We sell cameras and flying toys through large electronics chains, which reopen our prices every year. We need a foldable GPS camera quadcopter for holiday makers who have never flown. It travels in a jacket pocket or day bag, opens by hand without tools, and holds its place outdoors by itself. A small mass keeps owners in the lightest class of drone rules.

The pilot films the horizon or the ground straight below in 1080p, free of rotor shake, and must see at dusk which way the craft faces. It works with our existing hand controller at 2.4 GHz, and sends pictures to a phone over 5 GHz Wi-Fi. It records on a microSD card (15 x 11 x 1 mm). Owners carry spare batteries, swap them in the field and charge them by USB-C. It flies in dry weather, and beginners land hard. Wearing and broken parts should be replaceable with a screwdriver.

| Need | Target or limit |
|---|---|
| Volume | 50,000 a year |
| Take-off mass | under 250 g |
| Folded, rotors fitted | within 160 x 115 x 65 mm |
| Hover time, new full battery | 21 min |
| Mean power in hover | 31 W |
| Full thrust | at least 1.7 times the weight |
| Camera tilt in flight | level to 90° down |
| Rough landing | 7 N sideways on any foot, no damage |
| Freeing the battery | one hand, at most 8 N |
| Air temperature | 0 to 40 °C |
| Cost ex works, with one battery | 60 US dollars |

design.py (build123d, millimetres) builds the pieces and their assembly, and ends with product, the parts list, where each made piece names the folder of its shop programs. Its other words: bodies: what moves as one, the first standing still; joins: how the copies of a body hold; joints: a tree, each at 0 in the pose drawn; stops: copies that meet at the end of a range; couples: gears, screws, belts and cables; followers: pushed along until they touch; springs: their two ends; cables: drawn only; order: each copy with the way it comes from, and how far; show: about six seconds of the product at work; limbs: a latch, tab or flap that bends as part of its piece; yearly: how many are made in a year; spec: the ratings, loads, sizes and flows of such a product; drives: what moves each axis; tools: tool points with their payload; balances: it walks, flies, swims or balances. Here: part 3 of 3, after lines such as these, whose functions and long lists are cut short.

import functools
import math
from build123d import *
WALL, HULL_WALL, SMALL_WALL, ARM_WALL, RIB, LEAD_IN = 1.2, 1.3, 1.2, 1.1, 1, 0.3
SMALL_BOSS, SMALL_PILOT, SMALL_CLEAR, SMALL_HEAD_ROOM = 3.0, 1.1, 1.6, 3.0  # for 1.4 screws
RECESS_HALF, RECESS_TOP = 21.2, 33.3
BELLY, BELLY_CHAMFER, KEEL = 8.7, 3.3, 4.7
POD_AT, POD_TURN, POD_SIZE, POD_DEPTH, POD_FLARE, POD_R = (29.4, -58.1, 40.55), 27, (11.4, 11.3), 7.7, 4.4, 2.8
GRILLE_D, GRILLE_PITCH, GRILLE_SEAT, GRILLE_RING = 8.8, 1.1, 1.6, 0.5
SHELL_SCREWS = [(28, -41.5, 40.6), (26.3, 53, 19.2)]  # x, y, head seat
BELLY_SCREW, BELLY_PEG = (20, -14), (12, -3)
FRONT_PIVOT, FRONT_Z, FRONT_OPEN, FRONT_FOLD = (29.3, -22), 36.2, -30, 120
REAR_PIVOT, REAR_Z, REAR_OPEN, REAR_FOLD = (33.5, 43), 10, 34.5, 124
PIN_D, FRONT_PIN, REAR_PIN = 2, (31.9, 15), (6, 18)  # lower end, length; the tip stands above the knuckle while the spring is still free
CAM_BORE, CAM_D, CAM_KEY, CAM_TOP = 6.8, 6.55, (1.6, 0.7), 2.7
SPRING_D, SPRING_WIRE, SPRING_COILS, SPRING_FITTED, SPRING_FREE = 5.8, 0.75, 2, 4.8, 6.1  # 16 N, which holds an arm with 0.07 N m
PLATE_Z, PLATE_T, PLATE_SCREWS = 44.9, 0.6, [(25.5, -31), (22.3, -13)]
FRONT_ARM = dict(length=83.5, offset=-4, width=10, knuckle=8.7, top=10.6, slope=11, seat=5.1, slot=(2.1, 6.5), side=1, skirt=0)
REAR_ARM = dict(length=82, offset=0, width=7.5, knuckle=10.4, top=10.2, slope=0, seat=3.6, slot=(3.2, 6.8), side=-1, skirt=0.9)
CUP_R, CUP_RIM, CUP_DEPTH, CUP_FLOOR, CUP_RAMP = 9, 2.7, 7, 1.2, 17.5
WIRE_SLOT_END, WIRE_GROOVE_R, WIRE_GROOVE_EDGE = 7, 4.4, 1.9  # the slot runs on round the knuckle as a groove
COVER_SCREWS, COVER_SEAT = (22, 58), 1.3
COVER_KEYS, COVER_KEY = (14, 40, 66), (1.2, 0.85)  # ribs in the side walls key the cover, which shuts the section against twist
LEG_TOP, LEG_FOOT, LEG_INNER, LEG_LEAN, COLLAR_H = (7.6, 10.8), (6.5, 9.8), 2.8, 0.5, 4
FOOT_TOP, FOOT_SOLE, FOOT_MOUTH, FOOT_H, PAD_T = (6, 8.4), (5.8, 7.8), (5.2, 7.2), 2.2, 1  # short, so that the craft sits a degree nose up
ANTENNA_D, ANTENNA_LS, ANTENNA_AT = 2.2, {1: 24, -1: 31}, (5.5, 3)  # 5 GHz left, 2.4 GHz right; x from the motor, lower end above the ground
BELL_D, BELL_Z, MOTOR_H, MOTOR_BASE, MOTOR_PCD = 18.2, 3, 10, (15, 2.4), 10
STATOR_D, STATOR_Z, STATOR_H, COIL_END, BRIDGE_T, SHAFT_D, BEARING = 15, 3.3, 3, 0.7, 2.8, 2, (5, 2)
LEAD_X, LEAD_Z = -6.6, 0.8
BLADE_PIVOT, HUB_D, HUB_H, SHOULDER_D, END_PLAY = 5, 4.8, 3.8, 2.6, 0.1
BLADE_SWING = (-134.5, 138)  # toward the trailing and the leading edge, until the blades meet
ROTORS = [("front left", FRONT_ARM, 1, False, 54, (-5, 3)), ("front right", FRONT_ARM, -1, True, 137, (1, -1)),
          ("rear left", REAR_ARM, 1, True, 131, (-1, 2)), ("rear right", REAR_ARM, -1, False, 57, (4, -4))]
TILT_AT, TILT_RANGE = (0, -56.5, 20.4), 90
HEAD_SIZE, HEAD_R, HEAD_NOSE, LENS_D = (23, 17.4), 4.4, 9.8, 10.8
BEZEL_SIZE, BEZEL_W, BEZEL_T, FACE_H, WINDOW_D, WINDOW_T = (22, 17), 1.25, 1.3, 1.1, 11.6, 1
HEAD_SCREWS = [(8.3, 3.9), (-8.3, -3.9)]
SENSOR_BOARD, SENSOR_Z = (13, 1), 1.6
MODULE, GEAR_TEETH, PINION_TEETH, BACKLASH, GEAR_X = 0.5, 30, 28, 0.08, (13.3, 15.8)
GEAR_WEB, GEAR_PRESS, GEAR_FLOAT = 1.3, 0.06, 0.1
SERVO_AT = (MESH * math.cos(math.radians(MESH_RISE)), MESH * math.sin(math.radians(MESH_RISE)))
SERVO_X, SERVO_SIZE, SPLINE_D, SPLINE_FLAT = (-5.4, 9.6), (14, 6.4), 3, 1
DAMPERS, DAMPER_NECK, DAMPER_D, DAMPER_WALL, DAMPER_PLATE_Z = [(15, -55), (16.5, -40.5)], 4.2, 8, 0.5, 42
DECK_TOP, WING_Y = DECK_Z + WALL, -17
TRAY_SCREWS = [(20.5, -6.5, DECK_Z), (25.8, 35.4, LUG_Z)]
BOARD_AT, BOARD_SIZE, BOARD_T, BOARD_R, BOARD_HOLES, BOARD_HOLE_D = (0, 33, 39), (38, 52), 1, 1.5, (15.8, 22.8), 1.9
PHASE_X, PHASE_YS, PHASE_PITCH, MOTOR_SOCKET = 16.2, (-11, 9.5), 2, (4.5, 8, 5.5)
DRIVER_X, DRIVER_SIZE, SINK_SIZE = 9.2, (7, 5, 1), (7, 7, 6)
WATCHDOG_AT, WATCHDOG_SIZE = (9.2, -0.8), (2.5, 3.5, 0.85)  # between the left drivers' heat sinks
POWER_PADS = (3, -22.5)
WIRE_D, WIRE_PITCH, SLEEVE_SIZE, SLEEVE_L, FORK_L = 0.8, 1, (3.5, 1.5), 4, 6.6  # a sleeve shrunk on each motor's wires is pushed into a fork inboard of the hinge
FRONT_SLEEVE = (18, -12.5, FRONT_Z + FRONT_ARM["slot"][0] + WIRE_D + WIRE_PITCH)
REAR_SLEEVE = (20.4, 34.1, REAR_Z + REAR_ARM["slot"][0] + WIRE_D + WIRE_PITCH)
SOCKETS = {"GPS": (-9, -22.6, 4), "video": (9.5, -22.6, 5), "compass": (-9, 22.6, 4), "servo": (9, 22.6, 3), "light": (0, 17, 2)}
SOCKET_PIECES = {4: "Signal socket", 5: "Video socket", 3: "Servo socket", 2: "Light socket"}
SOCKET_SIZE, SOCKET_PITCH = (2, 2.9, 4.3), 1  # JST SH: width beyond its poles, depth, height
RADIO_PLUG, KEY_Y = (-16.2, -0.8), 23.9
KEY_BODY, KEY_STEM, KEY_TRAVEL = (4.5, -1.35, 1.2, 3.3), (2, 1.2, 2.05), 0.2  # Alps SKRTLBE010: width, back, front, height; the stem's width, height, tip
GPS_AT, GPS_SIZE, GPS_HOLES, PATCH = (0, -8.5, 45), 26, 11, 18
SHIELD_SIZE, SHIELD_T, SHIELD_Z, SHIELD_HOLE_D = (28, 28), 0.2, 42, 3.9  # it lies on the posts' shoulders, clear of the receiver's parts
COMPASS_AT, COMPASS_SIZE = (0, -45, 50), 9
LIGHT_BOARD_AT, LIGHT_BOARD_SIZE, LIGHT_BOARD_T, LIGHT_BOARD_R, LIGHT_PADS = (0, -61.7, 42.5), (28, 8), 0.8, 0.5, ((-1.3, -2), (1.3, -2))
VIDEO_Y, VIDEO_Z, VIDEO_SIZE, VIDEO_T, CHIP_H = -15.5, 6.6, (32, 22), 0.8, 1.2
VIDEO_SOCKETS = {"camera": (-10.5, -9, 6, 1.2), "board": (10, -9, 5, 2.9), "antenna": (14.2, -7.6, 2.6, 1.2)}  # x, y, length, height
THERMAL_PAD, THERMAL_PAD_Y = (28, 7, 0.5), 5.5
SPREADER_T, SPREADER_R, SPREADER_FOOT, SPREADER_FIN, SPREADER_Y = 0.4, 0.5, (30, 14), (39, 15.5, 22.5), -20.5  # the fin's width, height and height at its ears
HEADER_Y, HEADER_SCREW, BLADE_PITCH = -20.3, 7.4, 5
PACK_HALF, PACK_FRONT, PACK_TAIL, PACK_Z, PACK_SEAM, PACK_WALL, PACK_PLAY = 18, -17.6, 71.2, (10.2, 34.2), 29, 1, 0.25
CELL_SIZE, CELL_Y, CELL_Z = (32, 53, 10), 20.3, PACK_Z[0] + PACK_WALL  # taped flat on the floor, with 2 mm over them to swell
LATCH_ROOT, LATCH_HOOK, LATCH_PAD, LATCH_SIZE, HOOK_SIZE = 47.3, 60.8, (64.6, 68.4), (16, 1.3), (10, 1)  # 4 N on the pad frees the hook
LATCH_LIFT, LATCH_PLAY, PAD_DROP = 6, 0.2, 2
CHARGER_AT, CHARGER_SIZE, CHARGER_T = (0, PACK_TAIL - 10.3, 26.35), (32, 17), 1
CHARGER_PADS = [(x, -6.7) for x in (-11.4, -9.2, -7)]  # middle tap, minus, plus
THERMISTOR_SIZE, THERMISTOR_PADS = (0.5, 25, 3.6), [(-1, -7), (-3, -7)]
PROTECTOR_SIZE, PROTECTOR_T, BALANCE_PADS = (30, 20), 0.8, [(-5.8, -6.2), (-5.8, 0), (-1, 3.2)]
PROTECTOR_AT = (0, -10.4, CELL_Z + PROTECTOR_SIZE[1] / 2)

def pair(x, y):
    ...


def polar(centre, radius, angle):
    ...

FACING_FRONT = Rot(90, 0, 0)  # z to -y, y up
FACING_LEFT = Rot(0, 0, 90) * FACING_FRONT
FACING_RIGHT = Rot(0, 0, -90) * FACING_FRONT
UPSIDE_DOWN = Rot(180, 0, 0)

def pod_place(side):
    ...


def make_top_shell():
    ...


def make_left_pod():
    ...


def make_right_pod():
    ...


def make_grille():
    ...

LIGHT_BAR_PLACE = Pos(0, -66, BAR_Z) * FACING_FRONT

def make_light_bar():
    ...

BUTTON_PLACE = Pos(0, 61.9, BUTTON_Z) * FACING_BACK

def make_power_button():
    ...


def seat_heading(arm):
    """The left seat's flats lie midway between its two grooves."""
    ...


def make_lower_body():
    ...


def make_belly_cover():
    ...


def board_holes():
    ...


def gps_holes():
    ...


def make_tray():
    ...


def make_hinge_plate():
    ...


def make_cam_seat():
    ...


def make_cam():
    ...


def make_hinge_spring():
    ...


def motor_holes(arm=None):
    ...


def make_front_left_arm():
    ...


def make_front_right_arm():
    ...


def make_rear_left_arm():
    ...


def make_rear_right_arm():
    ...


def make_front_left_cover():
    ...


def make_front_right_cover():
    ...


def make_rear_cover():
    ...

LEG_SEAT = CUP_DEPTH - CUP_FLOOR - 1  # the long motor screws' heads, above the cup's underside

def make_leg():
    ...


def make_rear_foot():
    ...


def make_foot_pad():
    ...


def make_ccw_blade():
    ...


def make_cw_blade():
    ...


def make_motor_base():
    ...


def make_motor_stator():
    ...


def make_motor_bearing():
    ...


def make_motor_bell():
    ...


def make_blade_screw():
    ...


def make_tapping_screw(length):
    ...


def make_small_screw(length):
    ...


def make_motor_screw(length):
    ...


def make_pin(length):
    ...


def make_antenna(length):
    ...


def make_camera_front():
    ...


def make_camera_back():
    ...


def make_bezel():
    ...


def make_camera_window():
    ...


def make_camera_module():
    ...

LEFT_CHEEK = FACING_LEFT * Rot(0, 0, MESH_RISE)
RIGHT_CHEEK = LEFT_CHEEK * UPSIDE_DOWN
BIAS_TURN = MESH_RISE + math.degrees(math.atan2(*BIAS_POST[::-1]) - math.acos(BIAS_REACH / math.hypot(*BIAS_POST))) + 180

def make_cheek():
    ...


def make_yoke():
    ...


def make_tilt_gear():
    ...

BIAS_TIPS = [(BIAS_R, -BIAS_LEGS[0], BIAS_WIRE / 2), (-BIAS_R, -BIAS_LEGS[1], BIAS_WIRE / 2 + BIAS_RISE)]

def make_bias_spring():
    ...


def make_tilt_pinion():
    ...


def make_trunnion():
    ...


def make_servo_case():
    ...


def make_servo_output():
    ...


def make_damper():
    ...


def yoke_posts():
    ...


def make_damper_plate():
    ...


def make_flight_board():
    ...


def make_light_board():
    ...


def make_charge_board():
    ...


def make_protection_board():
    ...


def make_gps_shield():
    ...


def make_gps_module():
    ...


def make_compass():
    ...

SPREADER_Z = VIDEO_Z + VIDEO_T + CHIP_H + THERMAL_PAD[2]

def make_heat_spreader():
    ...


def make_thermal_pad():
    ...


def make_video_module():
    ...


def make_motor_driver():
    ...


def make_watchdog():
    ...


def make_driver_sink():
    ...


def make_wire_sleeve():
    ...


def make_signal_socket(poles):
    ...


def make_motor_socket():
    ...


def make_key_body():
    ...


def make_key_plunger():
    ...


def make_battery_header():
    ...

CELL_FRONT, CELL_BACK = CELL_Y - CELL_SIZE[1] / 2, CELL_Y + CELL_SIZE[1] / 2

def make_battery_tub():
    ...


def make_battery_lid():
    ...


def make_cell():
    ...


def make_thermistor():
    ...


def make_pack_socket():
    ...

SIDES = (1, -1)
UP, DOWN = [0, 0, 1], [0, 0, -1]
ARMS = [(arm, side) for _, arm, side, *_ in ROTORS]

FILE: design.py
def hinge(arm):
    return (FRONT_PIVOT, FRONT_Z, FRONT_OPEN) if arm is FRONT_ARM else (REAR_PIVOT, REAR_Z, REAR_OPEN)


def heading(side, angle):
    return angle if side > 0 else 180 - angle


def arm_place(arm, side, angle=None):
    (x, y), z, opened = hinge(arm)
    return Pos(side * x, y, z) * Rot(0, 0, heading(side, opened if angle is None else angle))


def motor_place(arm, side):
    return arm_place(arm, side) * Pos(arm["length"], side * arm["offset"], arm["seat"])


def bell_place(rotor):
    _, arm, side, _, angle, _ = rotor
    return Pos(motor_place(arm, side).position) * Rot(0, 0, angle)


def blade_seat(rotor, k):
    return bell_place(rotor) * Rot(0, 0, 180 * k) * Pos(BLADE_PIVOT, 0, MOTOR_H)


def blade_place(rotor, k):
    return blade_seat(rotor, k) * Pos(0, 0, END_PLAY / 2) * Rot(0, 0, rotor[5][k])


def socket_place(name):
    return Pos(BOARD_AT) * Pos(*SOCKETS[name][:2], BOARD_T)


def point(place, *local):
    return [round(v, 3) + 0 for v in (place * Pos(*local)).position]


TILT = Pos(TILT_AT)
HEAD = TILT * FACING_FRONT
SERVO = TILT * Pos(0, *SERVO_AT) * FACING_LEFT
BOARD = Pos(BOARD_AT)
KEY = BOARD * Pos(0, KEY_Y, BOARD_T)
LIGHT_BOARD = Pos(LIGHT_BOARD_AT) * FACING_FRONT
PROTECTOR = Pos(PROTECTOR_AT) * FACING_FRONT
VIDEO = Pos(0, VIDEO_Y, VIDEO_Z)
BIAS = TILT * FACING_LEFT * Pos(0, 0, GEAR_X[0] + GEAR_WEB) * Rot(0, 0, BIAS_TURN)
THERMISTOR = Pos(CELL_SIZE[0] / 2, CELL_BACK, CELL_Z + 1.5 * CELL_SIZE[2])
PHASE_ROWS = [(side, PHASE_YS[arm is REAR_ARM]) for arm, side in ARMS]
FOOT_PAD = Pos(LEG_INNER + FOOT_SOLE[0] / 2, 0, -CUP_DEPTH - FOOT_H - PAD_T)
ANTENNA = Pos(ANTENNA_AT[0], 0, ANTENNA_AT[1] - FRONT_Z - FRONT_ARM["seat"])

if __name__ == "__main__":
    screw_5, screw_6, sleeve = make_tapping_screw(5), make_tapping_screw(6), make_wire_sleeve()
    small_screw, motor_screw, leg_screw = make_small_screw(5), make_motor_screw(3), make_motor_screw(4)
    front_pin, rear_pin, plate, seat, cam, spring = make_pin(FRONT_PIN[1]), make_pin(REAR_PIN[1]), make_hinge_plate(), make_cam_seat(), make_cam(), make_hinge_spring()
    base, stator, bearing, bell = make_motor_base(), make_motor_stator(), make_motor_bearing(), make_motor_bell()
    cw_blade, ccw_blade, blade_screw = make_cw_blade(), make_ccw_blade(), make_blade_screw()
    rear_cover, leg, foot, pad = make_rear_cover(), make_leg(), make_rear_foot(), make_foot_pad()
    motor_socket, driver, sink = make_motor_socket(), make_motor_driver(), make_driver_sink()
    grille, cheek, damper, cell = make_grille(), make_cheek(), make_damper(), make_cell()
    assembly = Compound(children=[
        Location() * make_lower_body(),  # Lower body-1
        Location() * make_top_shell(),  # Top shell-1
        Location() * make_tray(),  # Tray-1
        Location() * make_belly_cover(),  # Belly cover-1
        pod_place(1) * make_left_pod(),  # Left pod-1
        pod_place(-1) * make_right_pod(),  # Right pod-1
        *[pod_place(side) * Pos(0, 0, -GRILLE_SEAT) * grille for side in SIDES],  # Grille
        LIGHT_BAR_PLACE * make_light_bar(),  # Light bar-1
        BUTTON_PLACE * make_power_button(),  # Power button-1
        *[Pos(side * x, y, z) * UPSIDE_DOWN * screw_6 for x, y, z in SHELL_SCREWS for side in SIDES],  # Shell screw
        *[Pos(side * x, y, z + WALL) * screw_5 for x, y, z in TRAY_SCREWS for side in SIDES],  # Tray screw
        *[Pos(x, y, BELLY - 1.1) * UPSIDE_DOWN * small_screw for x, y in pair(*BELLY_SCREW)],  # Belly screw
        *[Pos(x, y, FRONT_PIN[0]) * front_pin for x, y in pair(*FRONT_PIVOT)],  # Front pin
        *[Pos(x, y, REAR_PIN[0]) * rear_pin for x, y in pair(*REAR_PIVOT)],  # Rear pin
        *[arm_place(arm, side, seat_heading(arm)) * seat for arm, side in ARMS],  # Cam seat
        *[arm_place(arm, side) * cam for arm, side in ARMS],  # Cam
        *[arm_place(arm, side) * Pos(0, 0, CAM_TOP) * spring for arm, side in ARMS],  # Hinge spring
        Pos(*FRONT_PIVOT, PLATE_Z) * plate,  # Hinge plate-1
        Pos(-FRONT_PIVOT[0], FRONT_PIVOT[1], PLATE_Z + PLATE_T) * Rot(0, 180, 0) * plate,  # Hinge plate-2
        *[Pos(side * x, y, PLATE_Z + PLATE_T) * screw_5 for side in SIDES for x, y in PLATE_SCREWS],  # Plate screw
        arm_place(FRONT_ARM, 1) * make_front_left_arm(),  # Front left arm-1
        arm_place(FRONT_ARM, -1) * make_front_right_arm(),  # Front right arm-1
        arm_place(REAR_ARM, 1) * make_rear_left_arm(),  # Rear left arm-1
        arm_place(REAR_ARM, -1) * make_rear_right_arm(),  # Rear right arm-1
        arm_place(FRONT_ARM, 1) * make_front_left_cover(),  # Front left cover-1
        arm_place(FRONT_ARM, -1) * make_front_right_cover(),  # Front right cover-1
        *[arm_place(REAR_ARM, side) * rear_cover for side in SIDES],  # Rear cover
        *[arm_place(*a) * Pos(u, 0, COVER_SEAT) * UPSIDE_DOWN * small_screw for a in ARMS for u in COVER_SCREWS],  # Cover screw
        *[motor_place(FRONT_ARM, side) * Pos(0, 0, -CUP_DEPTH) * leg for side in SIDES],  # Leg
        motor_place(FRONT_ARM, 1) * ANTENNA * make_antenna(ANTENNA_LS[1]),  # Antenna-1
        motor_place(FRONT_ARM, -1) * ANTENNA * make_antenna(ANTENNA_LS[-1]),  # Control antenna-1
        *[motor_place(REAR_ARM, side) * Pos(0, 0, -CUP_DEPTH) * foot for side in SIDES],  # Rear foot
        *[motor_place(REAR_ARM, side) * FOOT_PAD * pad for side in SIDES],  # Foot pad
        *[motor_place(*a) * base for a in ARMS],  # Motor base
        *[motor_place(*a) * stator for a in ARMS],  # Motor stator
        *[motor_place(*a) * Pos(0, 0, z) * bearing for a in ARMS for z in (0, 7 - BEARING[1])],  # Motor bearing
        *[bell_place(rotor) * bell for rotor in ROTORS],  # Motor bell
        *[motor_place(*a) * Pos(*motor_holes()[0], -CUP_FLOOR) * UPSIDE_DOWN * motor_screw for a in ARMS],  # Motor screw
        *[motor_place(*a) * Pos(x, y, LEG_SEAT - CUP_DEPTH) * UPSIDE_DOWN * leg_screw for a in ARMS for x, y in motor_holes()[1:]],  # Leg screw
        *[blade_place(rotor, k) * cw_blade for rotor in ROTORS if not rotor[3] for k in (0, 1)],  # CW blade
        *[blade_place(rotor, k) * ccw_blade for rotor in ROTORS if rotor[3] for k in (0, 1)],  # CCW blade
        *[blade_seat(rotor, k) * blade_screw for rotor in ROTORS for k in (0, 1)],  # Blade screw
        HEAD * make_camera_front(),  # Camera front-1
        HEAD * make_camera_back(),  # Camera back-1
        HEAD * make_camera_module(),  # Camera module-1
        HEAD * Pos(0, 0, HEAD_NOSE) * make_bezel(),  # Bezel-1
        HEAD * Pos(0, 0, HEAD_NOSE) * make_camera_window(),  # Camera window-1
        *[HEAD * Pos(x, y, -1.8) * UPSIDE_DOWN * small_screw for x, y in HEAD_SCREWS],  # Camera screw
        TILT * make_yoke(),  # Yoke-1
        *[TILT * place * cheek for place in (LEFT_CHEEK, RIGHT_CHEEK)],  # Cheek
        TILT * FACING_LEFT * make_tilt_gear(),  # Tilt gear-1
        BIAS * make_bias_spring(),  # Bias spring-1
        TILT * FACING_RIGHT * make_trunnion(),  # Trunnion-1
        SERVO * make_servo_case(),  # Servo case-1
        SERVO * make_servo_output(),  # Servo output-1
        SERVO * make_tilt_pinion(),  # Tilt pinion-1
        Location() * make_damper_plate(),  # Damper plate-1
        *[Pos(x, y, RECESS_TOP + WALL) * damper for place in DAMPERS for x, y in pair(*place)],  # Damper
        *[Pos(x, y, DAMPER_PLATE_Z + WALL) * screw_5 for x, y in yoke_posts()],  # Yoke screw
        BOARD * make_flight_board(),  # Flight board-1
        *[Pos(x, y, BOARD_AT[2] + BOARD_T) * screw_5 for x, y in board_holes()],  # Board screw
        *[socket_place(name) * make_signal_socket(SOCKETS[name][2]) for name in ("GPS", "compass")],  # Signal socket
        socket_place("video") * make_signal_socket(SOCKETS["video"][2]),  # Video socket-1
        socket_place("servo") * make_signal_socket(SOCKETS["servo"][2]),  # Servo socket-1
        socket_place("light") * make_signal_socket(SOCKETS["light"][2]),  # Light socket-1
        *[BOARD * Pos(side * PHASE_X, y, BOARD_T) * motor_socket for side, y in PHASE_ROWS],  # Motor socket
        *[BOARD * Pos(side * DRIVER_X, y, BOARD_T) * driver for side, y in PHASE_ROWS],  # Motor driver
        *[BOARD * Pos(side * DRIVER_X, y, BOARD_T + DRIVER_SIZE[2]) * sink for side, y in PHASE_ROWS],  # Driver sink
        BOARD * Pos(*WATCHDOG_AT, BOARD_T) * make_watchdog(),  # Watchdog-1
        *[Pos(side * x, y, z) * FACING_FRONT * Rot(0, 0, 90) * sleeve for x, y, z in (FRONT_SLEEVE, REAR_SLEEVE) for side in SIDES],  # Wire sleeve
        KEY * make_key_body(),  # Power key-1
        KEY * make_key_plunger(),  # Key plunger-1
        Location() * make_battery_header(),  # Battery header-1
        *[Pos(x, y, DECK_TOP + 1.2) * screw_5 for x, y in pair(HEADER_SCREW, HEADER_Y)],  # Header screw
        Pos(*GPS_AT[:2], SHIELD_Z) * make_gps_shield(),  # GPS shield-1
        Pos(GPS_AT) * make_gps_module(),  # GPS module-1
        *[Pos(x, y, GPS_AT[2] + 1) * screw_5 for x, y in gps_holes()],  # GPS screw
        Pos(COMPASS_AT) * make_compass(),  # Compass-1
        LIGHT_BOARD * make_light_board(),  # Light board-1
        VIDEO * make_video_module(),  # Video module-1
        VIDEO * Pos(0, THERMAL_PAD_Y, VIDEO_T + CHIP_H) * make_thermal_pad(),  # Thermal pad-1
        Pos(0, SPREADER_Y, SPREADER_Z) * make_heat_spreader(),  # Heat spreader-1
        Location() * make_battery_tub(),  # Battery tub-1
        Location() * make_battery_lid(),  # Battery lid-1
        *[Pos(0, CELL_Y, CELL_Z + k * CELL_SIZE[2]) * cell for k in (0, 1)],  # Cell
        THERMISTOR * make_thermistor(),  # Thermistor-1
        Pos(CHARGER_AT) * make_charge_board(),  # Charge board-1
        PROTECTOR * make_protection_board(),  # Protection board-1
        Location() * make_pack_socket(),  # Pack socket-1
    ])


# ---------------------------------------------------------------- wiring
def cable(d, finish, corners):
    """A cable through (body, point) corners, each rounded to a little over three diameters. At a corner without a body it hangs free."""
    points = [Vector(p) for _, p in corners]
    ways = [(b - a).normalized() for a, b in zip(points, points[1:])]
    through = [(corners[0][0], points[0], ways[0])]
    for (body, _), p, a, b in zip(corners[1:], points[1:], ways, ways[1:]):
        reach = 3.04 * d * math.tan(math.radians(a.get_angle(b)) / 2)
        for q, way in ((p - a * reach, a), (p + b * reach, b)):
            if (q - through[-1][1]).length > 0.15:
                through.append((body, q, way))
    through = [t for t in through if (t[1] - points[-1]).length > 0.15] + [(corners[-1][0], points[-1], ways[-1])]
    return {"d": d, "finish": finish, "through": [[body, [round(v, 2) for v in p], [round(v, 3) for v in way]] for body, p, way in through if body]}


def on(body, *points):
    return [(body, p) for p in points]


def arm_way(name, arm, side, *points):
    return on(name + " arm", *(point(arm_place(arm, side), x, side * y, z) for x, y, z in points))


def round_knuckle(name, arm, side, z):
    """Out of the arm's slot and round the knuckle's groove. The open arm draws the loop out, and the folding arm rolls it back into the room beside the hinge."""
    r, level = WIRE_GROOVE_R + WIRE_D / 2 + 0.1, hinge(arm)[1] + z
    leave, end = 68 if arm is FRONT_ARM else 56, 128
    corner = lambda angle, half: polar((0, 0), r / math.cos(math.radians(half)), angle)
    lane = arm["width"] / 2 - ARM_WALL - COVER_KEY[1] - WIRE_D / 2 - 0.1
    inside = ((r - lane * math.sin(math.radians(leave))) / math.cos(math.radians(leave)), lane)
    step = (end - leave) / 3
    corners = [inside] + [corner(leave + step * (k + 0.5), step / 2) for k in range(3)]
    way = arm_way(name, arm, side, *((u, arm["side"] * v, z) for u, v in corners))
    free, loop = ([], [(FRONT_SLEEVE[0], -18.8)]) if arm is FRONT_ARM else ([(28.2, 38.1)], [(23.3, 42.6), (REAR_SLEEVE[0], 39.8)])
    return way[:-1] + on(None, way[-1][1], *((side * x, y, level) for x, y in free)) + on("frame", *((side * x, y, level) for x, y in loop))


def phase_wire(name, arm, side, k):
    """Phase k leaves every motor at the same place and ends on pin k of its keyed plug."""
    across = side * (k - 1)
    length, rank, z = arm["length"], across * arm["side"], arm["seat"] + LEAD_Z
    y, lane, wall = arm["offset"] + across * WIRE_PITCH, arm["slot"][0] + WIRE_D + (1 + rank) * WIRE_PITCH, arm["width"] / 2 - ARM_WALL
    # the lane passes inside the cover's keys and outside its bosses
    by_key, by_boss = wall - COVER_KEY[1] - WIRE_D / 2 - 0.1, max(wall - COVER_KEY[1] - WIRE_D / 2 - 0.1, SMALL_BOSS / 2 + WIRE_D / 2 + 0.2)
    run = sorted([(u + v, by_key) for u in COVER_KEYS for v in (-1.2, 1.2)] + [(u + v, by_boss) for u in COVER_SCREWS for v in (-1.5, 1.5)], reverse=True)
    way = arm_way(name, arm, side, (length + LEAD_X, y, z), (length - 8.8, y, z), *((u, arm["side"] * v, lane) for u, v in run[:-1])) + round_knuckle(name, arm, side, lane)
    pin = (side * PHASE_X, BOARD_AT[1] + PHASE_YS[arm is REAR_ARM] + across * PHASE_PITCH)
    plug, level = BOARD_AT[2] + BOARD_T + MOTOR_SOCKET[2] + 1, hinge(arm)[1] + lane
    over = plug + 2.6 + 0.9 * (across + 1)
    if arm is FRONT_ARM:
        way += on("frame", (side * FRONT_SLEEVE[0], -7, level), (side * 17.5, 9, over))
    else:
        x, y = side * REAR_SLEEVE[0], 28.2 - across * WIRE_PITCH
        way += on("frame", (x, y, level), (x, y, BOARD_AT[2] + 2), (side * 18.4, y, over))
    return cable(WIRE_D, "black plastic", way + on("frame", (*pin, over), (*pin, plug)))


def antenna_lead(name, side, *inside):
    x, y, z = FRONT_ARM["length"], FRONT_ARM["offset"], FRONT_ARM["slot"][1] - 0.6
    way = arm_way(name, FRONT_ARM, side, (x + ANTENNA_AT[0], y, ANTENNA_AT[1] + ANTENNA_LS[side] - FRONT_Z), (x + ANTENNA_AT[0], y, 0.7), (x - 3, y, 0.7), (x - 9, y, 2.6),
                  (x - 15, -2.4, 3.4), (19, -2.4, z), (12, 2.55, z))
    return cable(0.8, "black plastic", way + round_knuckle(name, FRONT_ARM, side, z) + on("frame", *inside))


def into_socket(name, lane=49):
    x, y = SOCKETS[name][0], BOARD_AT[1] + SOCKETS[name][1]
    return (x, y, lane), (x, y, BOARD_AT[2] + BOARD_T + SOCKET_SIZE[2] + 1)


def video_socket(name):
    x, y, _, height = VIDEO_SOCKETS[name]
    return x, VIDEO_Y + y, VIDEO_Z + VIDEO_T + height


def slack(name, y, x):
    """A bow ahead of the heat spreader, which lets the belly cover down far enough to reach the socket."""
    end = video_socket(name)
    return [(end[0], y, 27), (x, y, 20.5), (*end[:2], 14), end]


def wiring():
    top, plug = BOARD_AT[2] + BOARD_T, (RADIO_PLUG[0], BOARD_AT[1] + RADIO_PLUG[1])
    _, y, z = TILT_AT
    cables = [phase_wire(name, arm, side, k) for name, arm, side, *_ in ROTORS for k in range(3)]
    cables += [antenna_lead("front left", 1, (14.8, -25.4, 40), *slack("antenna", -25.4, 20.5)),
               antenna_lead("front right", -1, (-17, -13, 45), (-15, 8, 48), (-13.5, 27, 48), (*plug, 47), (*plug, top + 1.2))]
    cables += [cable(1.6, finish, on("frame", (x, HEADER_Y + 1, 38.8), (x, -10, 38.8), (x, 2, top + 0.8), (x, BOARD_AT[1] + POWER_PADS[1], top + 0.8)))
               for x, finish in ((POWER_PADS[0], "red plastic"), (-POWER_PADS[0], "black plastic"))]
    cables.append(cable(0.8, "black plastic", on("camera", point(HEAD, -2, 0, SENSOR_Z), point(HEAD, -4.5, 0, 0))
                        + on("frame", (-15.9, y, z), (-15.9, y + 15.4, z + 2), (-7.6, y + 16.4, z + 2), (-7.6, y + 16.4, 38), (-7.6, -25.2, 38), *slack("camera", -25.2, -19.5))))
    cables.append(cable(1, "orange plastic", on("frame", (7.8, y + 20, z + SERVO_AT[1] + SERVO_SIZE[1] / 2), (7.8, y + 20, 38), (5.5, -25.8, 38), (5.5, -25.8, 48.5), (10.5, -19, 49.5),
                                                (10.5, 3, 49.5), (12, 30, 49.5), *into_socket("servo"))))
    cables.append(cable(1, "black plastic", on("frame", *slack("board", -25.4, 1.5)[::-1], (11.5, -25.4, 36), (13, -25.4, 48.3), (13, -4, 48.5), *into_socket("video", 48.5))))
    cables.append(cable(1, "black plastic", on("frame", (-3, GPS_AT[1] + GPS_SIZE / 2, GPS_AT[2] - 1.2), (-3, 8.2, GPS_AT[2] - 1.2), (-3, 8.2, 50), *into_socket("GPS", 50))))
    cables.append(cable(1, "black plastic", on("frame", (0, COMPASS_AT[1] + 4.5, COMPASS_AT[2] - 1.9), (0, -34, COMPASS_AT[2] - 1.9), (-11, -22, 50), (-11.5, 20, 50), *into_socket("compass"))))
    for (x, v), finish in zip(LIGHT_PADS, ("red plastic", "black plastic")):
        start, (over, end) = point(LIGHT_BOARD, x, v, 0), into_socket("light")
        cables.append(cable(0.6, finish, on("frame", start, (x, -57, start[2]), (x, -51, 45.3), (x / 3 - 6, -34, 46), (x / 3 - 13, -23, 48.3), (x / 3 - 12.6, 14, 48.6),
                                            (x / 2, *over[1:]), (x / 2, *end[1:]))))
    # the charge leads lie beside the cells, in the groove between them
    beside, charger, rise = CELL_SIZE[0] / 2 + 0.3, CHARGER_AT[2] + CHARGER_T, CELL_BACK + 2.6
    for k, (pad, (x, v), finish) in enumerate(zip(BALANCE_PADS, CHARGER_PADS, ("white plastic", "black plastic", "red plastic"))):
        (u, y, z), v, lane, over = point(PROTECTOR, *pad, PROTECTOR_T), v + CHARGER_AT[1], PROTECTOR_AT[2] + 0.7 * (k - 1), charger + 2 + 0.7 * k
        cables.append(cable(0.6, finish, on("battery", (u, y, z), (u, y - 2.4 - 0.7 * (k > 1), z), (-11.5, y - 2.4, lane), (-beside, y - 2.4, lane), (-beside, rise + 0.7 * (1 - k), lane),
                                            (-beside + 0.8, rise + 0.7 * (1 - k), over), (x, v, over), (x, v, charger))))
    for k, (x, v) in enumerate(THERMISTOR_PADS):
        (u, y, z), v, over = point(THERMISTOR, THERMISTOR_SIZE[0] / 2, 0, 1.8 * k - 0.9), v + CHARGER_AT[1], charger + 2.2 + 0.6 * k
        cables.append(cable(0.4, "yellow plastic", on("battery", (u, y, z), (u, rise - k, z), (u - 0.6, rise - k, over), (x, v, over), (x, v, charger))))
    return cables


# ---------------------------------------------------------------- bodies, joints and order
def copies(name, count, first=1):
    return [f"{name}-{first + k}" for k in range(count)]


def put(names, way=UP, travel=30):
    return {"put": [names] if isinstance(names, str) else names, "from": way, "travel": travel}


def wrapped(angle, span=360):
    return (angle + span / 2) % span - span / 2


def blades_of(n):
    rotor = ROTORS[n]
    return copies("CCW blade" if rotor[3] else "CW blade", 2, 1 + 2 * (n // 2))


def stowed(rotor):
    """Joint values that lay both blades back along their arm."""
    name, arm, side, anticlockwise, angle, swings = rotor
    sense, along = 1 if anticlockwise else -1, heading(side, hinge(arm)[2])
    turn, splay = wrapped(along + 90 - angle, 180), -4 * side * (arm is REAR_ARM)
    return {name + " rotor": sense * turn, **{f"{name} blade {k + 1}": sense * wrapped(along + 180 + splay - angle - turn - 180 * k - swings[k]) for k in (0, 1)}}


def fold_range(arm):
    return FRONT_FOLD if arm is FRONT_ARM else REAR_FOLD


# Motor: 1503, 2500 rpm/V on 7.4 V; 3.8 mN m/A and 0.25 A idle, so 2.4 A rated and 3.7 A peak in the windings give 8 and 13 mN m.
# Peak torque turns it at about 9000 rpm for 1.1 to 1.3 N, twice the weight in all. The front pair carries 54% of the weight.
THRUST, TOP_RPM, KNOCK = 1.3, 9000, 7  # N, rpm, and N sideways on a foot in a rough landing
MOTOR = "brushless outrunner motor 1503, 2500 KV, 7.4 V 26 W, with two blade seats"
SERVO_NAME = "sub-micro digital servo 1.7 g, 5 V 0.3 W, 0.02 N m, with potentiometer"
KEY_NAME = "tactile switch Alps SKRTLBE010, 4.5 x 3.4 x 3.3, side push, surface mount, 1.6 N"
ANTENNAS = ["Antenna-1", "Control antenna-1"]
BOARD_SOCKETS = [*copies("Signal socket", 2), "Video socket-1", "Servo socket-1", "Light socket-1", *copies("Motor socket", 4)]
bodies = {"frame": ["Lower body-1"], "camera": ["Camera front-1", "Camera back-1", "Camera module-1", "Bezel-1", "Camera window-1", *copies("Camera screw", 2), "Tilt gear-1"],
          "pinion": ["Servo output-1", "Tilt pinion-1"], "button": ["Power button-1", "Key plunger-1"],
          "battery": ["Battery tub-1", "Battery lid-1", *copies("Cell", 2), "Thermistor-1", "Charge board-1", "Protection board-1", "Pack socket-1"]}
joints, stops, followers, springs, drives, blade_steps, arm_steps = [], [], [], [], [], [], [[], []]
for n, rotor in enumerate(ROTORS):
    name, arm, side, anticlockwise, _, swings = rotor
    front, i, place, spin = arm is FRONT_ARM, n + 1, arm_place(arm, side), UP if anticlockwise else DOWN
    beam, cover = f"{name.capitalize()} arm-1", f"{name.capitalize()} cover-1" if front else f"Rear cover-{n - 1}"
    stand = [f"Leg-{i}", ANTENNAS[n]] if front else [f"Rear foot-{n - 1}", f"Foot pad-{n - 1}"]
    motor, leg_screws, cover_screws = [f"Motor base-{i}", f"Motor stator-{i}", *copies("Motor bearing", 2, 2 * n + 1)], copies("Leg screw", 2, 2 * n + 1), copies("Cover screw", 2, 2 * n + 1)
    blade_screws = copies("Blade screw", 2, 2 * n + 1)
    bodies[name + " arm"] = [beam, cover, *stand, *motor, f"Motor screw-{i}", *leg_screws, *cover_screws, f"Hinge spring-{i}"]
    bodies[name + " cam"], bodies[name + " bell"] = [f"Cam-{i}"], [f"Motor bell-{i}", *blade_screws]
    # An arm folds once its blades lie along it, a front arm after the rear one; its cam has no release, but rides up the groove's flank.
    first = {**stowed(ROTORS[n + 2]), ROTORS[n + 2][0] + " fold": REAR_FOLD} if front else {}
    joints += [{"name": name + " fold", "type": "hinge", "on": "frame", "moves": name + " arm", "at": point(place, 0, 0, 0), "axis": [0, 0, side if front else -side],
                "range": [0, fold_range(arm)], "after": {**first, **stowed(rotor)}, "holds_by": [f"Cam-{i}", f"Cam seat-{i}"], "lifted": True},
               {"name": name + " detent", "type": "slide", "on": name + " arm", "moves": name + " cam", "at": point(place, 0, 0, CAM_TOP), "axis": UP, "range": [0, 0.7]},
               {"name": name + " rotor", "type": "hinge", "on": name + " arm", "moves": name + " bell", "at": point(motor_place(arm, side), 0, 0, 0), "axis": spin}]
    stops += [{"joint": name + " fold", "at": at, "between": [beam, "Lower body-1"]} for at in (0, fold_range(arm))]
    followers.append({"joint": name + " detent", "between": [f"Cam-{i}", f"Cam seat-{i}"], "toward": -1})
    springs.append({"copy": f"Hinge spring-{i}", "from": [name + " cam", point(place, 0, 0, CAM_TOP)], "to": [name + " arm", point(place, 0, 0, CAM_TOP + SPRING_FITTED)]})
    drives.append({"joint": name + " rotor", "by": [f"Motor stator-{i}", f"Motor bell-{i}"], "rated": 0.008, "peak": 0.013, "speed": 6 * TOP_RPM})
    for k, blade in enumerate(blades_of(n)):
        bodies[f"{name} blade {k + 1}"] = [blade]
        ends = [end - spin[2] * swings[k] for end in BLADE_SWING]
        joints.append({"name": f"{name} blade {k + 1}", "type": "hinge", "on": name + " bell", "moves": f"{name} blade {k + 1}", "at": point(blade_seat(rotor, k), 0, 0, 0), "axis": spin,
                       "range": ends, "holds_by": "load"})  # the spin flings it open
        stops += [{"joint": f"{name} blade {k + 1}", "at": end, "between": [blade, blades_of(n)[1 - k]]} for end in ends]
    blade_steps += [put(blades_of(n)), put(blade_screws)]
    arm_steps[front] += [{"group": name + " stand", "steps": [{"put": [stand[0]]}, put(stand[1], UP if front else DOWN, 40)]},
                  {"group": name, "steps": [{"put": [beam]}, put([*motor, f"Motor bell-{i}"]), put(f"Motor screw-{i}", DOWN), put(f"@{name} stand", DOWN), put(leg_screws, DOWN, 45),
                                            put(cover, DOWN), put(cover_screws, DOWN)]},
                         put(f"Cam-{i}"), put(f"Hinge spring-{i}"), put("@" + name, UP, 60)]
joints += [{"name": "tilt", "type": "hinge", "on": "frame", "moves": "camera", "at": list(TILT_AT), "axis": [1, 0, 0], "range": [0, TILT_RANGE]},
           {"name": "servo", "type": "hinge", "on": "frame", "moves": "pinion", "at": point(SERVO, 0, 0, 0), "axis": [1, 0, 0]},
           {"name": "power", "type": "slide", "on": "frame", "moves": "button", "at": point(BUTTON_PLACE, 0, 0, 0), "axis": [0, -1, 0], "range": [0, KEY_TRAVEL], "holds_by": "hand"},
           {"name": "pack", "type": "slide", "on": "frame", "moves": "battery", "at": [0, PACK_FRONT, PACK_SEAM], "axis": [0, 1, 0], "range": [0, 85], "comes_out": True,
            "after": {"latch": LATCH_LIFT}}]
stops += [{"joint": "power", "at": KEY_TRAVEL, "between": ["Key plunger-1", "Power key-1"]}, {"joint": "pack", "at": 0, "between": ["Pack socket-1", "Battery header-1"]}]
springs.append({"copy": "Bias spring-1", "from": ["camera", point(BIAS, *BIAS_TIPS[0])], "to": ["frame", point(BIAS, *BIAS_TIPS[1])]})
drives.append({"joint": "tilt", "by": ["Servo case-1", "Servo output-1"], "rated": 0.008, "peak": 0.02, "speed": 300})

LEFT, RIGHT, AHEAD, BEHIND = [1, 0, 0], [-1, 0, 0], [0, -1, 0], [0, 1, 0]
pod_ways = [[side * math.sin(math.radians(POD_TURN)), -math.cos(math.radians(POD_TURN)), 0] for side in SIDES]
order = [
    {"put": ["Lower body-1"]}, put(copies("Front pin", 2) + copies("Rear pin", 2), UP, 45), put(copies("Cam seat", 4), UP, 45), *arm_steps[False], put(copies("Wire sleeve", 2, 3)),
    {"group": "board", "steps": [{"put": ["Flight board-1"]}, put(copies("Motor driver", 4) + ["Watchdog-1"]), put(BOARD_SOCKETS),
                                 put(["Power key-1", "Key plunger-1"]), put(copies("Driver sink", 4))]},
    # the header's two leads are soldered to the board here, on the bench; all else plugs in
    {"group": "deck", "steps": [{"put": ["Tray-1"]}, put("Battery header-1", AHEAD), put(copies("Header screw", 2)), put("@board"), put(copies("Board screw", 4))]},
    put("@deck"), put(copies("Tray screw", 4)), *arm_steps[True], put(copies("Wire sleeve", 2)), put(copies("Hinge plate", 2)), put(copies("Plate screw", 4)),
    {"group": "head", "steps": [{"put": ["Camera front-1"]}, put("Camera window-1", AHEAD), put("Bezel-1", AHEAD), put("Camera module-1", BEHIND), put("Camera back-1", BEHIND),
                                put(copies("Camera screw", 2), BEHIND)]},
    {"group": "camera", "steps": [{"put": ["Yoke-1"]}, put("@head", AHEAD), put("Trunnion-1", RIGHT), put("Tilt gear-1", LEFT), put(["Servo case-1", "Servo output-1"]),
                                  put("Tilt pinion-1", LEFT), put("Bias spring-1", LEFT), put("Cheek-1", LEFT), put("Cheek-2", RIGHT)]},
    put(copies("Damper", 4)), put("Damper plate-1"), put("@camera", DOWN, 45), put(copies("Yoke screw", 3)), put("Light board-1"),
    put("GPS shield-1"), put("GPS module-1"), put(copies("GPS screw", 4)),
    {"group": "belly", "steps": [{"put": ["Belly cover-1"]}, put("Video module-1"), put("Thermal pad-1"), put("Heat spreader-1")]}, put("@belly", DOWN), put(copies("Belly screw", 2), DOWN),
    {"group": "shell", "steps": [{"put": ["Top shell-1"]}, put("Light bar-1", BEHIND, 20), put(["Left pod-1", "Right pod-1"], DOWN), put("Grille-1", pod_ways[0]), put("Grille-2", pod_ways[1]),
                                 put("Compass-1", DOWN), put("Power button-1", AHEAD, 20)]},
    put("@shell", UP, 40), put(copies("Shell screw", 4), DOWN, 40), *blade_steps,
    {"group": "outlet", "steps": [{"put": ["Protection board-1"]}, put("Pack socket-1", AHEAD)]},
    # the tabs are threaded and soldered while the stack lies free
    {"group": "stack", "steps": [{"put": ["Cell-1"]}, put("Cell-2"), put("Thermistor-1", LEFT), put("@outlet", AHEAD)]},
    {"group": "pack", "steps": [{"put": ["Battery tub-1"]}, put("@stack"), put("Charge board-1"), put("Battery lid-1")]}, put("@pack", BEHIND, 90)]

GREY, DARK, BLACK = "#45474c plastic", "#333436 plastic", "#222224 plastic"

moulded = {"Lower body": ("PC-ABS", GREY), "Top shell": ("PC-ABS", "#3c3e41 plastic"), "Tray": ("PC-ABS", GREY), "Belly cover": ("ABS", GREY), "Left pod": ("ABS", GREY),
           "Right pod": ("ABS", GREY), "Grille": ("ABS", DARK), "Light bar": ("PC", "#b9c0cc plastic"), "Power button": ("ABS", DARK), "Cam seat": ("PA6", BLACK),
           "Cam": ("acetal (POM)", "white plastic"), "Front left arm": ("PC-ABS", GREY), "Front right arm": ("PC-ABS", GREY), "Rear left arm": ("PC-ABS", GREY),
           "Rear right arm": ("PC-ABS", GREY), "Front left cover": ("ABS", GREY), "Front right cover": ("ABS", GREY), "Rear cover": ("ABS", GREY), "Leg": ("PC-ABS", GREY),
           "Rear foot": ("PC-ABS", GREY), "CW blade": ("PA6-GF30", DARK), "CCW blade": ("PA6-GF30", DARK), "Camera front": ("ABS", BLACK), "Camera back": ("ABS", BLACK),
           "Bezel": ("ABS", "chrome"), "Yoke": ("ABS", BLACK), "Cheek": ("ABS", BLACK), "Tilt gear": ("acetal (POM)", "white plastic"),
           "Tilt pinion": ("PA6", "white plastic"), "Trunnion": ("acetal (POM)", "white plastic"), "Damper plate": ("ABS", BLACK), "Damper": ("silicone", "black rubber"),
           "Battery tub": ("PC-ABS V0", GREY), "Battery lid": ("PC-ABS V0", GREY)}
made = {**moulded, "Hinge plate": ("stainless steel 304", "stainless steel"), "GPS shield": ("steel DC01", "tin"), "Heat spreader": ("aluminium 1050-H14", "aluminium"),
        "Camera window": ("PC", "clear"), "Foot pad": ("rubber", "black rubber"),
        "Hinge spring": ("spring steel", "blackened steel"), "Bias spring": ("stainless spring steel 301", "stainless steel"),
        **{f"{n} board": ("FR4", "green") for n in ("Flight", "Light", "Charge", "Protection")}}
# The M1.6 motor and leg screws come with a nylon locking patch, which their standard name leaves out
screws = {"Shell screw": "TAPPING 1.7x6", "Motor screw": "ISO7045 M1.6x3", "Leg screw": "ISO7045 M1.6x4",
          **{f"{n} screw": "TAPPING 1.7x5" for n in ("Tray", "Plate", "Yoke", "Header", "Board", "GPS")}, **{f"{n} screw": "TAPPING 1.4x5" for n in ("Belly", "Cover", "Camera")}}


def thread(male, d, pitch, x, y, z0, z1):
    return {"male": male, "d": d, "pitch": pitch, "from": [x, y, z0], "to": [x, y, z1]}


def unit(name, material, finish, grams, **more):
    return {"bought": name, "material": material, "finish": finish, "grams": grams, **more}


fly = {rotor[0] + " rotor": 1440 for rotor in ROTORS}
stow = {joint: value + fly.get(joint, 0) for rotor in ROTORS for joint, value in stowed(rotor).items()}
folds = lambda arm, share: {r[0] + " fold": share * fold_range(arm) for r in ROTORS if r[1] is arm}

product = {
    "name": "Folding GPS camera quadcopter", "yearly": 50000,
    "pieces": {
        **{name: {"folder": name.lower().replace(" ", "_"), "material": material, "finish": finish} for name, (material, finish) in made.items()},
        **{name: {"bought": size} for name, size in screws.items()},
        **{name: unit(f"knurled pin 2 x {length}, straight knurl 2.2 at one end", "stainless steel 420", "steel", length / 40) for name, (_, length) in (("Front pin", FRONT_PIN), ("Rear pin", REAR_PIN))},
        "Blade screw": unit("shouldered propeller screw M2 x 2, class 8.8, shoulder 2.6 x 3.9, cross recess, thread-locked", "steel", "nickel", 0.3, threads=[thread(True, 2, 0.4, 0, 0, 0, -2)]),
        "Motor base": unit(MOTOR, "aluminium 7075", "black anodised", 0.9, threads=[thread(False, 1.6, 0.35, x, y, 0, MOTOR_BASE[1]) for x, y in motor_holes()]),
        "Motor stator": unit(MOTOR, "copper on silicon steel", "copper", 3.9), "Motor bearing": unit(MOTOR, "bearing steel", "steel", 0.2),
        "Motor bell": unit(MOTOR, "aluminium and steel", "aluminium", 3.8, threads=[thread(False, 2, 0.4, x, y, MOTOR_H, MOTOR_H - 2.6) for x, y in pair(BLADE_PIVOT, 0)]),
        "Antenna": unit("sleeve dipole antenna 5 GHz, 2.2 x 24, with 0.8 coaxial lead and U.FL plug", "brass", "brass", 0.6),
        "Control antenna": unit("quarter-wave whip antenna 2.4 GHz, 31 long in a 2.2 sheath, with 0.8 coaxial lead and U.FL plug", "copper in polyolefin", "black plastic", 0.3),
        "Camera module": unit("camera module 1080p, 3.3 V 0.4 W, M8 lens 120 deg, with micro-coaxial lead and 6 mm plug", "glass and plastic", "#4a4c52 plastic", 2.2),
        "Servo case": unit(SERVO_NAME, "plastic", "black plastic", 1.6), "Servo output": unit(SERVO_NAME, "acetal", "white plastic", 0.1),
        "Wire sleeve": unit("adhesive-lined heat-shrink sleeve 3.2, 4 long", "polyolefin", "black rubber", 0.02),
        **{name: unit(f"JST SH {poles}-pin top-entry socket with keyed plug, 1 A", "PA9T", "white plastic", (poles + 2) / 40) for poles, name in SOCKET_PIECES.items()},
        "Motor socket": unit("wire-to-board socket, 3 poles, 2.0 pitch, 4 A, top entry, with keyed latching plug", "PA9T", "white plastic", 0.25),
        "Motor driver": unit("sensorless three-phase driver MCT8316A, VQFN-40 5 x 7, 8 A peak, 0.5 W lost in hover", "epoxy and copper", "black plastic", 0.1),
        "Driver sink": unit("stick-on heat sink 7 x 7 x 6, four fins, with thermal tape", "aluminium 6063", "black anodised", 0.4),
        "Watchdog": unit("retriggerable pulse timer 74HC123, DHVQFN-16 2.5 x 3.5 x 0.85", "epoxy and copper", "black plastic", 0.02),
        "Thermal pad": unit("self-adhesive thermal pad 28 x 7 x 0.5, 3 W/mK", "filled acrylic", "#8a8f98 rubber", 0.2),
        "Thermistor": unit("film NTC thermistor 103JT-025, 10 k, 25 x 3.6 x 0.5, with two leads", "polyimide", "#c98a2b plastic", 0.05),
        "Power key": unit(KEY_NAME, "plastic", "black plastic", 0.1), "Key plunger": unit(KEY_NAME, "plastic", "black plastic", 0.01),
        "Battery header": unit("battery blade connector, male, 2 poles, 20 A, with flange", "PA and gold-plated brass", "black plastic", 1.4),
        "Pack socket": unit("battery blade connector, female, 2 poles, 20 A", "PA and gold-plated bronze", "black plastic", 0.8),
        "GPS module": unit("GPS receiver module 26 x 26, 3.3 V 0.15 W, with ceramic patch 18 x 18 x 2", "ceramic and FR4", "#c9b9a0 plastic", 5.2),
        "Compass": unit("compass module QMC5883L 9 x 9, 3.3 V 0.01 W", "FR4", "blue plastic", 0.4),
        "Video module": unit("video and 5 GHz Wi-Fi module 32 x 22, 5 V 1.5 W, with microSD slot and three sockets", "FR4", "green plastic", 4.5),
        "Cell": unit("lithium polymer pouch cell 103253, 3.7 V, 1500 mAh, 15 C, tabs 4 x 0.2; fuses and protection on the protection board, thermistor on the upper cell", "lithium polymer", "aluminium", 28)},
    "bodies": bodies,
    # A cheek shuts in the trunnion, which sits on a flat, and the gear, whose square stub the camera's screwed halves grip. Each wire sleeve is a knot on its wires.
    "joins": [*[[pin, "Lower body-1", "press"] for pin in copies("Front pin", 2) + copies("Rear pin", 2)],
              *[[a, "Top shell-1", "glue"] for a in ("Light bar-1", "Left pod-1", "Right pod-1", "Compass-1")], ["Grille-1", "Left pod-1", "glue"], ["Grille-2", "Right pod-1", "glue"],
              *[[a, f"Leg-{i}", "glue"] for i, a in enumerate(ANTENNAS, 1)], *[[f"Foot pad-{i}", f"Rear foot-{i}", "glue"] for i in (1, 2)],
              *[[a, "Camera front-1", "glue"] for a in ("Bezel-1", "Camera window-1", "Camera module-1")], *[[c, "Yoke-1", "glue"] for c in copies("Cheek", 2)],
              ["Tilt pinion-1", "Servo output-1", "press"],
              *[[d, holder, "snap"] for d in copies("Damper", 4) for holder in ("Lower body-1", "Damper plate-1")],
              ["Light board-1", "Lower body-1", "glue"], ["GPS shield-1", "Tray-1", "glue"],
              ["Video module-1", "Belly cover-1", "glue"], ["Thermal pad-1", "Video module-1", "glue"], ["Heat spreader-1", "Thermal pad-1", "glue"],
              *[[s, "Flight board-1", "solder"] for s in BOARD_SOCKETS + copies("Motor driver", 4) + ["Watchdog-1", "Power key-1"]],
              *[[f"Driver sink-{i}", f"Motor driver-{i}", "glue"] for i in range(1, 5)],
              ["Cell-1", "Battery tub-1", "glue"], ["Cell-2", "Cell-1", "glue"], ["Thermistor-1", "Cell-2", "glue"], ["Charge board-1", "Battery tub-1", "glue"],
              *[[s, "Protection board-1", "solder"] for s in ["Pack socket-1", *copies("Cell", 2)]], ["Protection board-1", "Battery tub-1", "glue"],
              ["Battery lid-1", "Battery tub-1", "weld"]],  # ultrasonic
    "joints": joints, "stops": stops, "followers": followers, "springs": springs, "drives": drives,
    "couples": [{"follows": "servo", "drive": "tilt", "ratio": -GEAR_TEETH / PINION_TEETH, "between": ["Tilt pinion-1", "Tilt gear-1"]}],
    "limbs": [{"name": "latch", "of": "Battery tub-1", "box": [[-LATCH_SIZE[0] / 2 - 0.4, LATCH_ROOT, PACK_Z[0] - PAD_DROP - 0.5], [LATCH_SIZE[0] / 2 + 0.4, LATCH_PAD[1] + 0.5, CHARGER_AT[2] - 1]],
               "at": [0, LATCH_ROOT, PACK_Z[0] + LATCH_SIZE[1] / 2], "axis": [1, 0, 0], "range": [0, LATCH_LIFT]}],
    "tools": [{"on": "Camera window-1", "at": point(HEAD, 0, 0, HEAD_NOSE + WINDOW_T), "payload_kg": 0}], "balances": True,
    # Rails: 7.4 V, 4.5 A in hover and 12 A peak, from the two cells through the protection board's 20 A fuse and MOSFETs, the blade connector
    #   and two 1.6 mm leads to the flight board. The connector lies above the pack's middle, so a pack turned over makes no contact.
    #   5 V, 0.6 A from its step-down converter, which the power key latches on; 3.3 V, 0.2 A from a regulator behind it.
    #   5 V, 1.5 A from USB-C to the pack's boost charger, which reaches the protection board by plus (2 A fuse), minus and middle tap
    #   (0.5 A fuse), both fused at the cells' end, and reads the thermistor on the upper cell by two leads.
    # Motors: one sensorless three-phase driver each (8 A peak) on 7.4 V; three numbered wires (AWG 26, FEP, 0.8 mm) are threaded through
    #   the arm and clicked into a keyed plug, A, B, C alike on all four; each driver's DIR pin is strapped for its rotor. No brake or encoder.
    # Tilt servo: 5 V and pulse, three cores and poles. GPS: 3.3 V and serial; compass: 3.3 V and I2C; four cores and poles each.
    # Video module: 5 V and serial, four cores in a five-pole plug; it feeds the camera by a micro-coaxial lead and has the left leg's antenna.
    # Light board: switched 5 V, two wires and poles. Receiver: the right leg's antenna.
    # Stop: every pass of the control loop restarts the watchdog, whose inverted output holds DRVOFF low on all four drivers.
    #   When the pulses end, or the controller pulls the watchdog's reset low, DRVOFF goes high and the motors are off.
    "cables": wiring(),
    "order": order,
    "show": [{"move": {joint: 720 for joint in fly} | {"tilt": TILT_RANGE}, "seconds": 1.5, "steady": True}, {"move": fly | {"tilt": 0}, "seconds": 1.5, "steady": True},
             {"move": stow, "seconds": 0.8}, {"move": folds(REAR_ARM, 1), "seconds": 1}, {"move": folds(FRONT_ARM, 1), "seconds": 1},
             {"move": folds(FRONT_ARM, 0), "seconds": 0.7}, {"move": folds(REAR_ARM, 0), "seconds": 0.7}, {"move": {joint: fly.get(joint, 0) for joint in stow}, "seconds": 0.5}],
    "spec": {"grams": 248, "size": [303, 273, 56], "volts": 7.4, "watts": 31, "run_hours": 0.35,
             "loads": [{"on": f"Motor bell-{i}", "newtons": THRUST, "way": UP} for i in range(1, 5)] + [{"joint": r[0] + " fold", "newtons": 5} for r in ROTORS]
             + [{"on": "Leg-1", "newtons": KNOCK, "way": RIGHT, "at": point(motor_place(FRONT_ARM, 1), LEG_INNER + LEG_FOOT[0] / 2, 0, 1 - FRONT_Z - FRONT_ARM["seat"])}]}}
